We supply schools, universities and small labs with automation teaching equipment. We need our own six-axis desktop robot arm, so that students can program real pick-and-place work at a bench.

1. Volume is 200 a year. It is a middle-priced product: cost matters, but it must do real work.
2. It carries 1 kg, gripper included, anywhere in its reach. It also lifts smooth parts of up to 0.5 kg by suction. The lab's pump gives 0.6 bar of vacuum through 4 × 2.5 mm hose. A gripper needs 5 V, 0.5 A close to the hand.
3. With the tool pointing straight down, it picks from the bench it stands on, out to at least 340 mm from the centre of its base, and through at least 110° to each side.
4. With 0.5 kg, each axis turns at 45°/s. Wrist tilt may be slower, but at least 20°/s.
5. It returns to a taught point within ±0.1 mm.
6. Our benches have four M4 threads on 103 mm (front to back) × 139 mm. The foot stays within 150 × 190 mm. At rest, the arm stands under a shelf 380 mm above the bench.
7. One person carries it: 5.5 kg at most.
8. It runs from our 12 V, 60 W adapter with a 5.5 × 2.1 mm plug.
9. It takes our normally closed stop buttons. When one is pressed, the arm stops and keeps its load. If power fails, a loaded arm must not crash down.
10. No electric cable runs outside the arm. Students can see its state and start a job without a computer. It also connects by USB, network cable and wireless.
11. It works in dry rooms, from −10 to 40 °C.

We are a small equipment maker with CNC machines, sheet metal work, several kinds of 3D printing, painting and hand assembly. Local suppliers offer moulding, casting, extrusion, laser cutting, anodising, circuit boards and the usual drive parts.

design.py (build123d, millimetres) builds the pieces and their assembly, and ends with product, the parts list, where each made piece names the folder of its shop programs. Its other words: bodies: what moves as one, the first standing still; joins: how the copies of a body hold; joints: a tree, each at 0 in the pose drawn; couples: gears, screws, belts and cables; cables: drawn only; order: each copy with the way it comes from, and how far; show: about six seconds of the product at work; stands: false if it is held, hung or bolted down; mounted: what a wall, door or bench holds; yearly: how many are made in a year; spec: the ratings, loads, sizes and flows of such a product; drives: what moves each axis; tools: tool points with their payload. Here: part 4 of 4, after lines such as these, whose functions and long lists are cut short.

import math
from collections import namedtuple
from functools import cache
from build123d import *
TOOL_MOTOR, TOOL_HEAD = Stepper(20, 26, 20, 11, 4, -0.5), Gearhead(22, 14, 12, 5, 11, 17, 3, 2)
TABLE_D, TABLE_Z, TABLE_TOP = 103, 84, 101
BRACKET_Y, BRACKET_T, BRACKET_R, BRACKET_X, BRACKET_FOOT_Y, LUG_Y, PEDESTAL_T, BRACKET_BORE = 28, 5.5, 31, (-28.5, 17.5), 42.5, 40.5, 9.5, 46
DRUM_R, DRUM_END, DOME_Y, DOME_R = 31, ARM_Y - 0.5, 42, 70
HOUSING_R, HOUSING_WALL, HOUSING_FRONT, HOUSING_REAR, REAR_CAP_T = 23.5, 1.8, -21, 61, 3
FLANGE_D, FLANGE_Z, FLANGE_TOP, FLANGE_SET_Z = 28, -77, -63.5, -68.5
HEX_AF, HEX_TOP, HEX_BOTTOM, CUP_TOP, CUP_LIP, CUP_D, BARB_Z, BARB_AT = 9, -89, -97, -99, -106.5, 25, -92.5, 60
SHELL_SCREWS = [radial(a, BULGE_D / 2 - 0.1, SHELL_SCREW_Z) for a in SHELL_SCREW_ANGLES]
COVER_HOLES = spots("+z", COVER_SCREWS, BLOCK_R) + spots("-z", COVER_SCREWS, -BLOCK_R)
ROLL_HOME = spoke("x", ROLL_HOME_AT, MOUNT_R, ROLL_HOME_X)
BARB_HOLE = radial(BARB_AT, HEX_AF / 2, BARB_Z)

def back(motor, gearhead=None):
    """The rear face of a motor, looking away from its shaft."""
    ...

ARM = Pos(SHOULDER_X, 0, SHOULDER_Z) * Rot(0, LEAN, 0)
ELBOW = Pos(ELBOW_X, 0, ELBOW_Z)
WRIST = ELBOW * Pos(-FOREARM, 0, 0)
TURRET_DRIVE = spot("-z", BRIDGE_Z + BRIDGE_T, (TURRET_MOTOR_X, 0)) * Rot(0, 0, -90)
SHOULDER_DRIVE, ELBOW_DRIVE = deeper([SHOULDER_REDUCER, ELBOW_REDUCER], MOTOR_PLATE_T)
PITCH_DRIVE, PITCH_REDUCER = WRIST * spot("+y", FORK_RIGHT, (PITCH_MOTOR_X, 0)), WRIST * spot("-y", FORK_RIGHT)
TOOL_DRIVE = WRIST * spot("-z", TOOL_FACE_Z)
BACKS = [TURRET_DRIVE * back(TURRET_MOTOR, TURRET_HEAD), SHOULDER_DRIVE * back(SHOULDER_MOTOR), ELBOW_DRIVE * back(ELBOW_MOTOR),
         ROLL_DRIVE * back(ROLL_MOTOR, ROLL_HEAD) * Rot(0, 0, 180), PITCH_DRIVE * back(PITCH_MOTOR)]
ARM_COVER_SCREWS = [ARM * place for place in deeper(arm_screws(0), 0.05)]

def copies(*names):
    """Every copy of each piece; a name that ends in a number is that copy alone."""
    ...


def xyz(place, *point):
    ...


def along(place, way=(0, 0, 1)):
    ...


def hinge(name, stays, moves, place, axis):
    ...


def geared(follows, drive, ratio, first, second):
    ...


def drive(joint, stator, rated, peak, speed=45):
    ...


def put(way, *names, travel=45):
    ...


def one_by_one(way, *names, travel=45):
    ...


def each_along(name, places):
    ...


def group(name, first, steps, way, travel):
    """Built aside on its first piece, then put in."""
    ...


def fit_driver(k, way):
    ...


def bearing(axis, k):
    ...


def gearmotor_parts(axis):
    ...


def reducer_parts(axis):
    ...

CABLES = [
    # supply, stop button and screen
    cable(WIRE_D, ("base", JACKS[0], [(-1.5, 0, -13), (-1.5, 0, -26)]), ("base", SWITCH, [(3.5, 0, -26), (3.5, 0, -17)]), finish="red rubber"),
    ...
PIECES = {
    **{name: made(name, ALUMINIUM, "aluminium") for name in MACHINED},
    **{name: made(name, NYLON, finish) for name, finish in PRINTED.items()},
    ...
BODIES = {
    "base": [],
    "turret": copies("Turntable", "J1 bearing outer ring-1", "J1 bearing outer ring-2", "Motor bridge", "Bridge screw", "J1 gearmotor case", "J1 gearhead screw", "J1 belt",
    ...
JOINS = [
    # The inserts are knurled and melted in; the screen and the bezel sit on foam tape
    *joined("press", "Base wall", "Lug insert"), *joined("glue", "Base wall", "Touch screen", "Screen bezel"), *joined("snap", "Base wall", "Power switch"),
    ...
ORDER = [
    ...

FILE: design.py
    *group("roll drive", "Roll mount", [put("+x", *gearmotor_parts("J4")), put("-x", "J4 gearhead screw"), put("+y", "J4 stop pin"), put(along(ROLL_HOME), "Short home switch-3", travel=15),
                                        *fit_driver(4, "+x")], "+x", 45),
    put("+x", "Mount screw"), {"put": copies("Ribbon tie"), "in_place": "tied"}, put("+x", "Elbow cover", travel=100), *each_along("Elbow cover screw", COVER_HOLES),
    put("+x", "Rear cap"), put("-x", "Front collar", travel=150),
    *group("wrist", "Wrist frame", [
        put("-y", "Cheek dowel"), put("-y", *reducer_parts("J5")), put("-y", "J5 stator", "J5 rotor"), put("+y", "J5 reducer screw", "J5 motor screw"),
        put("+y", "J5 motor pulley", "J5 reducer pulley"), {"put": copies("J5 belt"), "in_place": "wound"}, put("-y", "Wrist body", travel=60),
        *group("drum", "Wrist hub", [put("+y", "Hub dowel-1")], "-y", 45),
        *group("hand", "Tool bracket", [put("-y", "Home magnet-4"), put("+z", "Home switch-3", travel=15), put("+z", *gearmotor_parts("J6")), put("-z", "J6 gearhead screw")], "-x", 60),
        *one_by_one("-y", "Wrist axle", "Hub dowel-2", "Wrist hub screw", "Cable grommet", "Magnet cup-5", "Encoder magnet-5"),
        *group("cheek", "Wrist cheek", [put("+y", *bearing("J5", 1)), put("+y", "J5 stop pin", "Short home switch-2")], "-y", 30), put("-y", "Cheek screw"),
        {"put": copies("Lead guard"), "path": [[0, 12, 0], [-60, 0, 0]]},
        put("-z", "Tool cover"), put("-y", "Tool cover screw")], "-x", 45),
    *one_by_one("+y", "Wrist pin", "Right lid", "Right lid screw"),
    *group("wrist board", "Wrist board", [put("-y", "Tool socket")], "-y", 20), *one_by_one("-y", "Wrist board screw", "Left lid", "Left lid screw"),
    put("+y", "Arm cover", travel=70), *each_along("Arm cover screw", ARM_COVER_SCREWS),
    {"group": "shell", "steps": [{"put": copies("Turret shell")}, put("-x", "Front inset")]},
    {"put": ["@shell"], "path": [[0, 0, 90], [0, -120, 0]]}, *each_along("Shell screw", SHELL_SCREWS)[2:],
    *group("flange", "Tool flange", [put("+z", "Home magnet-5"), *one_by_one("-z", "Stem stud", "Cup stem"), put(along(BARB_HOLE), "Hose barb"), put("-z", "Suction cup")], "-z", 20),
    put("-y", "Flange set screw"),
]

product = {
    "name": "Six-axis desktop robot arm",
    "yearly": 200,
    "pieces": PIECES,
    "bodies": BODIES,
    "joins": JOINS,
    "joints": [
        hinge("J1", "base", "turret", Pos(0, 0, (TABLE_Z + TABLE_TOP) / 2), "+z"),
        hinge("J2", "turret", "upper arm", ARM * Pos(0, BRACKET_Y + BRACKET_T, 0), "-y"),
        hinge("J3", "upper arm", "elbow", ELBOW * Pos(0, DOME_Y, 0), "-y"),
        hinge("J4", "elbow", "forearm", ELBOW * Pos(HOUSING_FRONT, 0, 0), "-x"),
        hinge("J5", "forearm", "hand", WRIST, "-y"),
        hinge("J6", "hand", "flange", TOOL_DRIVE, "-z"),
        hinge("J1 pinion", "turret", "J1 pinion", TURRET_DRIVE, "+z"),
        hinge("J1 rotor", "turret", "J1 rotor", BACKS[0], "+z"),
        hinge("J2 rotor", "turret", "J2 rotor", SHOULDER_DRIVE, "-y"),
        hinge("J3 rotor", "upper arm", "J3 rotor", ELBOW_DRIVE, "-y"),
        hinge("J4 rotor", "elbow", "J4 rotor", BACKS[3], "-x"),
        hinge("J5 input", "forearm", "J5 input", PITCH_REDUCER, "-y"),
        hinge("J5 rotor", "forearm", "J5 rotor", PITCH_DRIVE, "-y"),
        hinge("J6 rotor", "hand", "J6 rotor", TOOL_DRIVE * back(TOOL_MOTOR, TOOL_HEAD), "-z"),
    ],
    "couples": [
        {"follows": "J1 pinion", "drive": "J1", "between": copies("J1 pulley", "Fixed pulley"), "belt": "J1 belt-1"},
        geared("J1 rotor", "J1 pinion", 10, "J1 rotor", "J1 gearmotor output"),
        geared("J2 rotor", "J2", -80, "J2 wave generator", "J2 flexspline"),
        geared("J3 rotor", "J3", -100, "J3 wave generator", "J3 flexspline"),
        geared("J4 rotor", "J4", 27, "J4 rotor", "J4 gearmotor output"),
        geared("J5 input", "J5", -50, "J5 wave generator", "J5 flexspline"),
        {"follows": "J5 rotor", "drive": "J5 input", "between": copies("J5 motor pulley", "J5 reducer pulley"), "belt": "J5 belt-1"},
        geared("J6 rotor", "J6", 27, "J6 rotor", "J6 gearmotor output"),
    ],
    "drives": [drive("J1", "J1 gearmotor case", 2, 2.6), drive("J2", "J2 stator", 10, 14), drive("J3", "J3 stator", 5.4, 9), drive("J4", "J4 gearmotor case", 1.6, 2.4),
               drive("J5", "J5 stator", 1.8, 3, 27), drive("J6", "J6 gearmotor case", 0.2, 0.26)],
    "tools": [{"on": "Tool flange-1", "at": xyz(WRIST, 0, 0, FLANGE_Z), "payload_kg": 1}],  # with a gripper; the cup is safe for half of it
    # Supply: 12 V 5 A from an outside adapter, through jack and rocker switch to the controller's 5 A fuse and polarity guard.
    #   Drive rail 12 V 4.2 A: a soft-start switch and a relay on the controller, then a 2.5 A fuse for each bus; bus plugs and cores bear 3 A.
    #   5 V 2 A (step-down on the controller): screen and expansion port. 3.3 V 1 A: processor with built-in radio (up to 0.5 A as it sends), network module, CAN, stop loop.
    #   Each driver makes its own 3.3 V, 50 mA, for processor, encoder and home switch; the wrist board also 5 V 0.5 A, for the tool socket.
    # The drivers chop, so a motor draws its losses and its work, not its phase current. With all axes at rated torque and speed, in W:
    #   J1 5.5, J2 19, their logic 1.2: turret bus 2.1 A. J3 8, J4 4, J5 5.5, J6 3, tool 3, their logic 1.8: arm bus 2.1 A, of which the wrist 1 A. Controller and screen 4; in all 55.
    #   J1 to J5 take only the current that their load asks, so the turret's heat is about 6 W.
    # Turret bus (12 V, ground, CAN pair, RUN): controller, driver 2, driver 1. Arm bus: controller, driver 3, driver 4, wrist board.
    # Stop: the normally closed button on the M8 connector feeds RUN. Opened, it has the axes braked in 0.1 s, and then cuts all step pulses by a gate at each driver chip,
    #   whatever the processors do; holding current, encoders and the tool socket stay on, so the arm keeps its pose, its load and its position.
    #   If the supply fails, the relay drops and shorts the drive rail through 1 ohm: the motors brake, and a loaded arm sinks at under 20 degrees a second.
    # J1 to J4: each motor on a four-wire lead to the driver on its back, which carries its encoder; home switch on a three-wire lead.
    # J5, J6: motors and home switches on leads to the wrist board, which carries the encoder of J5. No brakes, no fan.
    "cables": CABLES,
    "order": ORDER,
    "show": [
        {"move": {"J1": 35, "J2": 35, "J3": 15, "J5": -50}, "seconds": 2},
        {"move": {"J1": 0, "J2": 15, "J3": -50, "J4": 70, "J5": -30, "J6": 70}, "seconds": 1.8},
        {"move": {"J1": -45, "J2": 35, "J3": 15, "J4": 0, "J5": -50, "J6": 90}, "seconds": 1.8},
        {"move": {"J1": 0, "J2": 0, "J3": 0, "J5": 0, "J6": 0}, "seconds": 2},
    ],
    "stands": False,
    "mounted": ["Foot plate-1"],
    "spec": {"grams": 4800, "volts": 12, "watts": 60, "celsius": [-10, 40],
             "flows": [{"of": "air", "bar": 0.6, "in": xyz(WRIST, 0, 0, CUP_LIP + 1), "out": xyz(WRIST * BARB_HOLE, 0, 0, 6), "bore": 1.2}]},  # vacuum from an outside pump
}
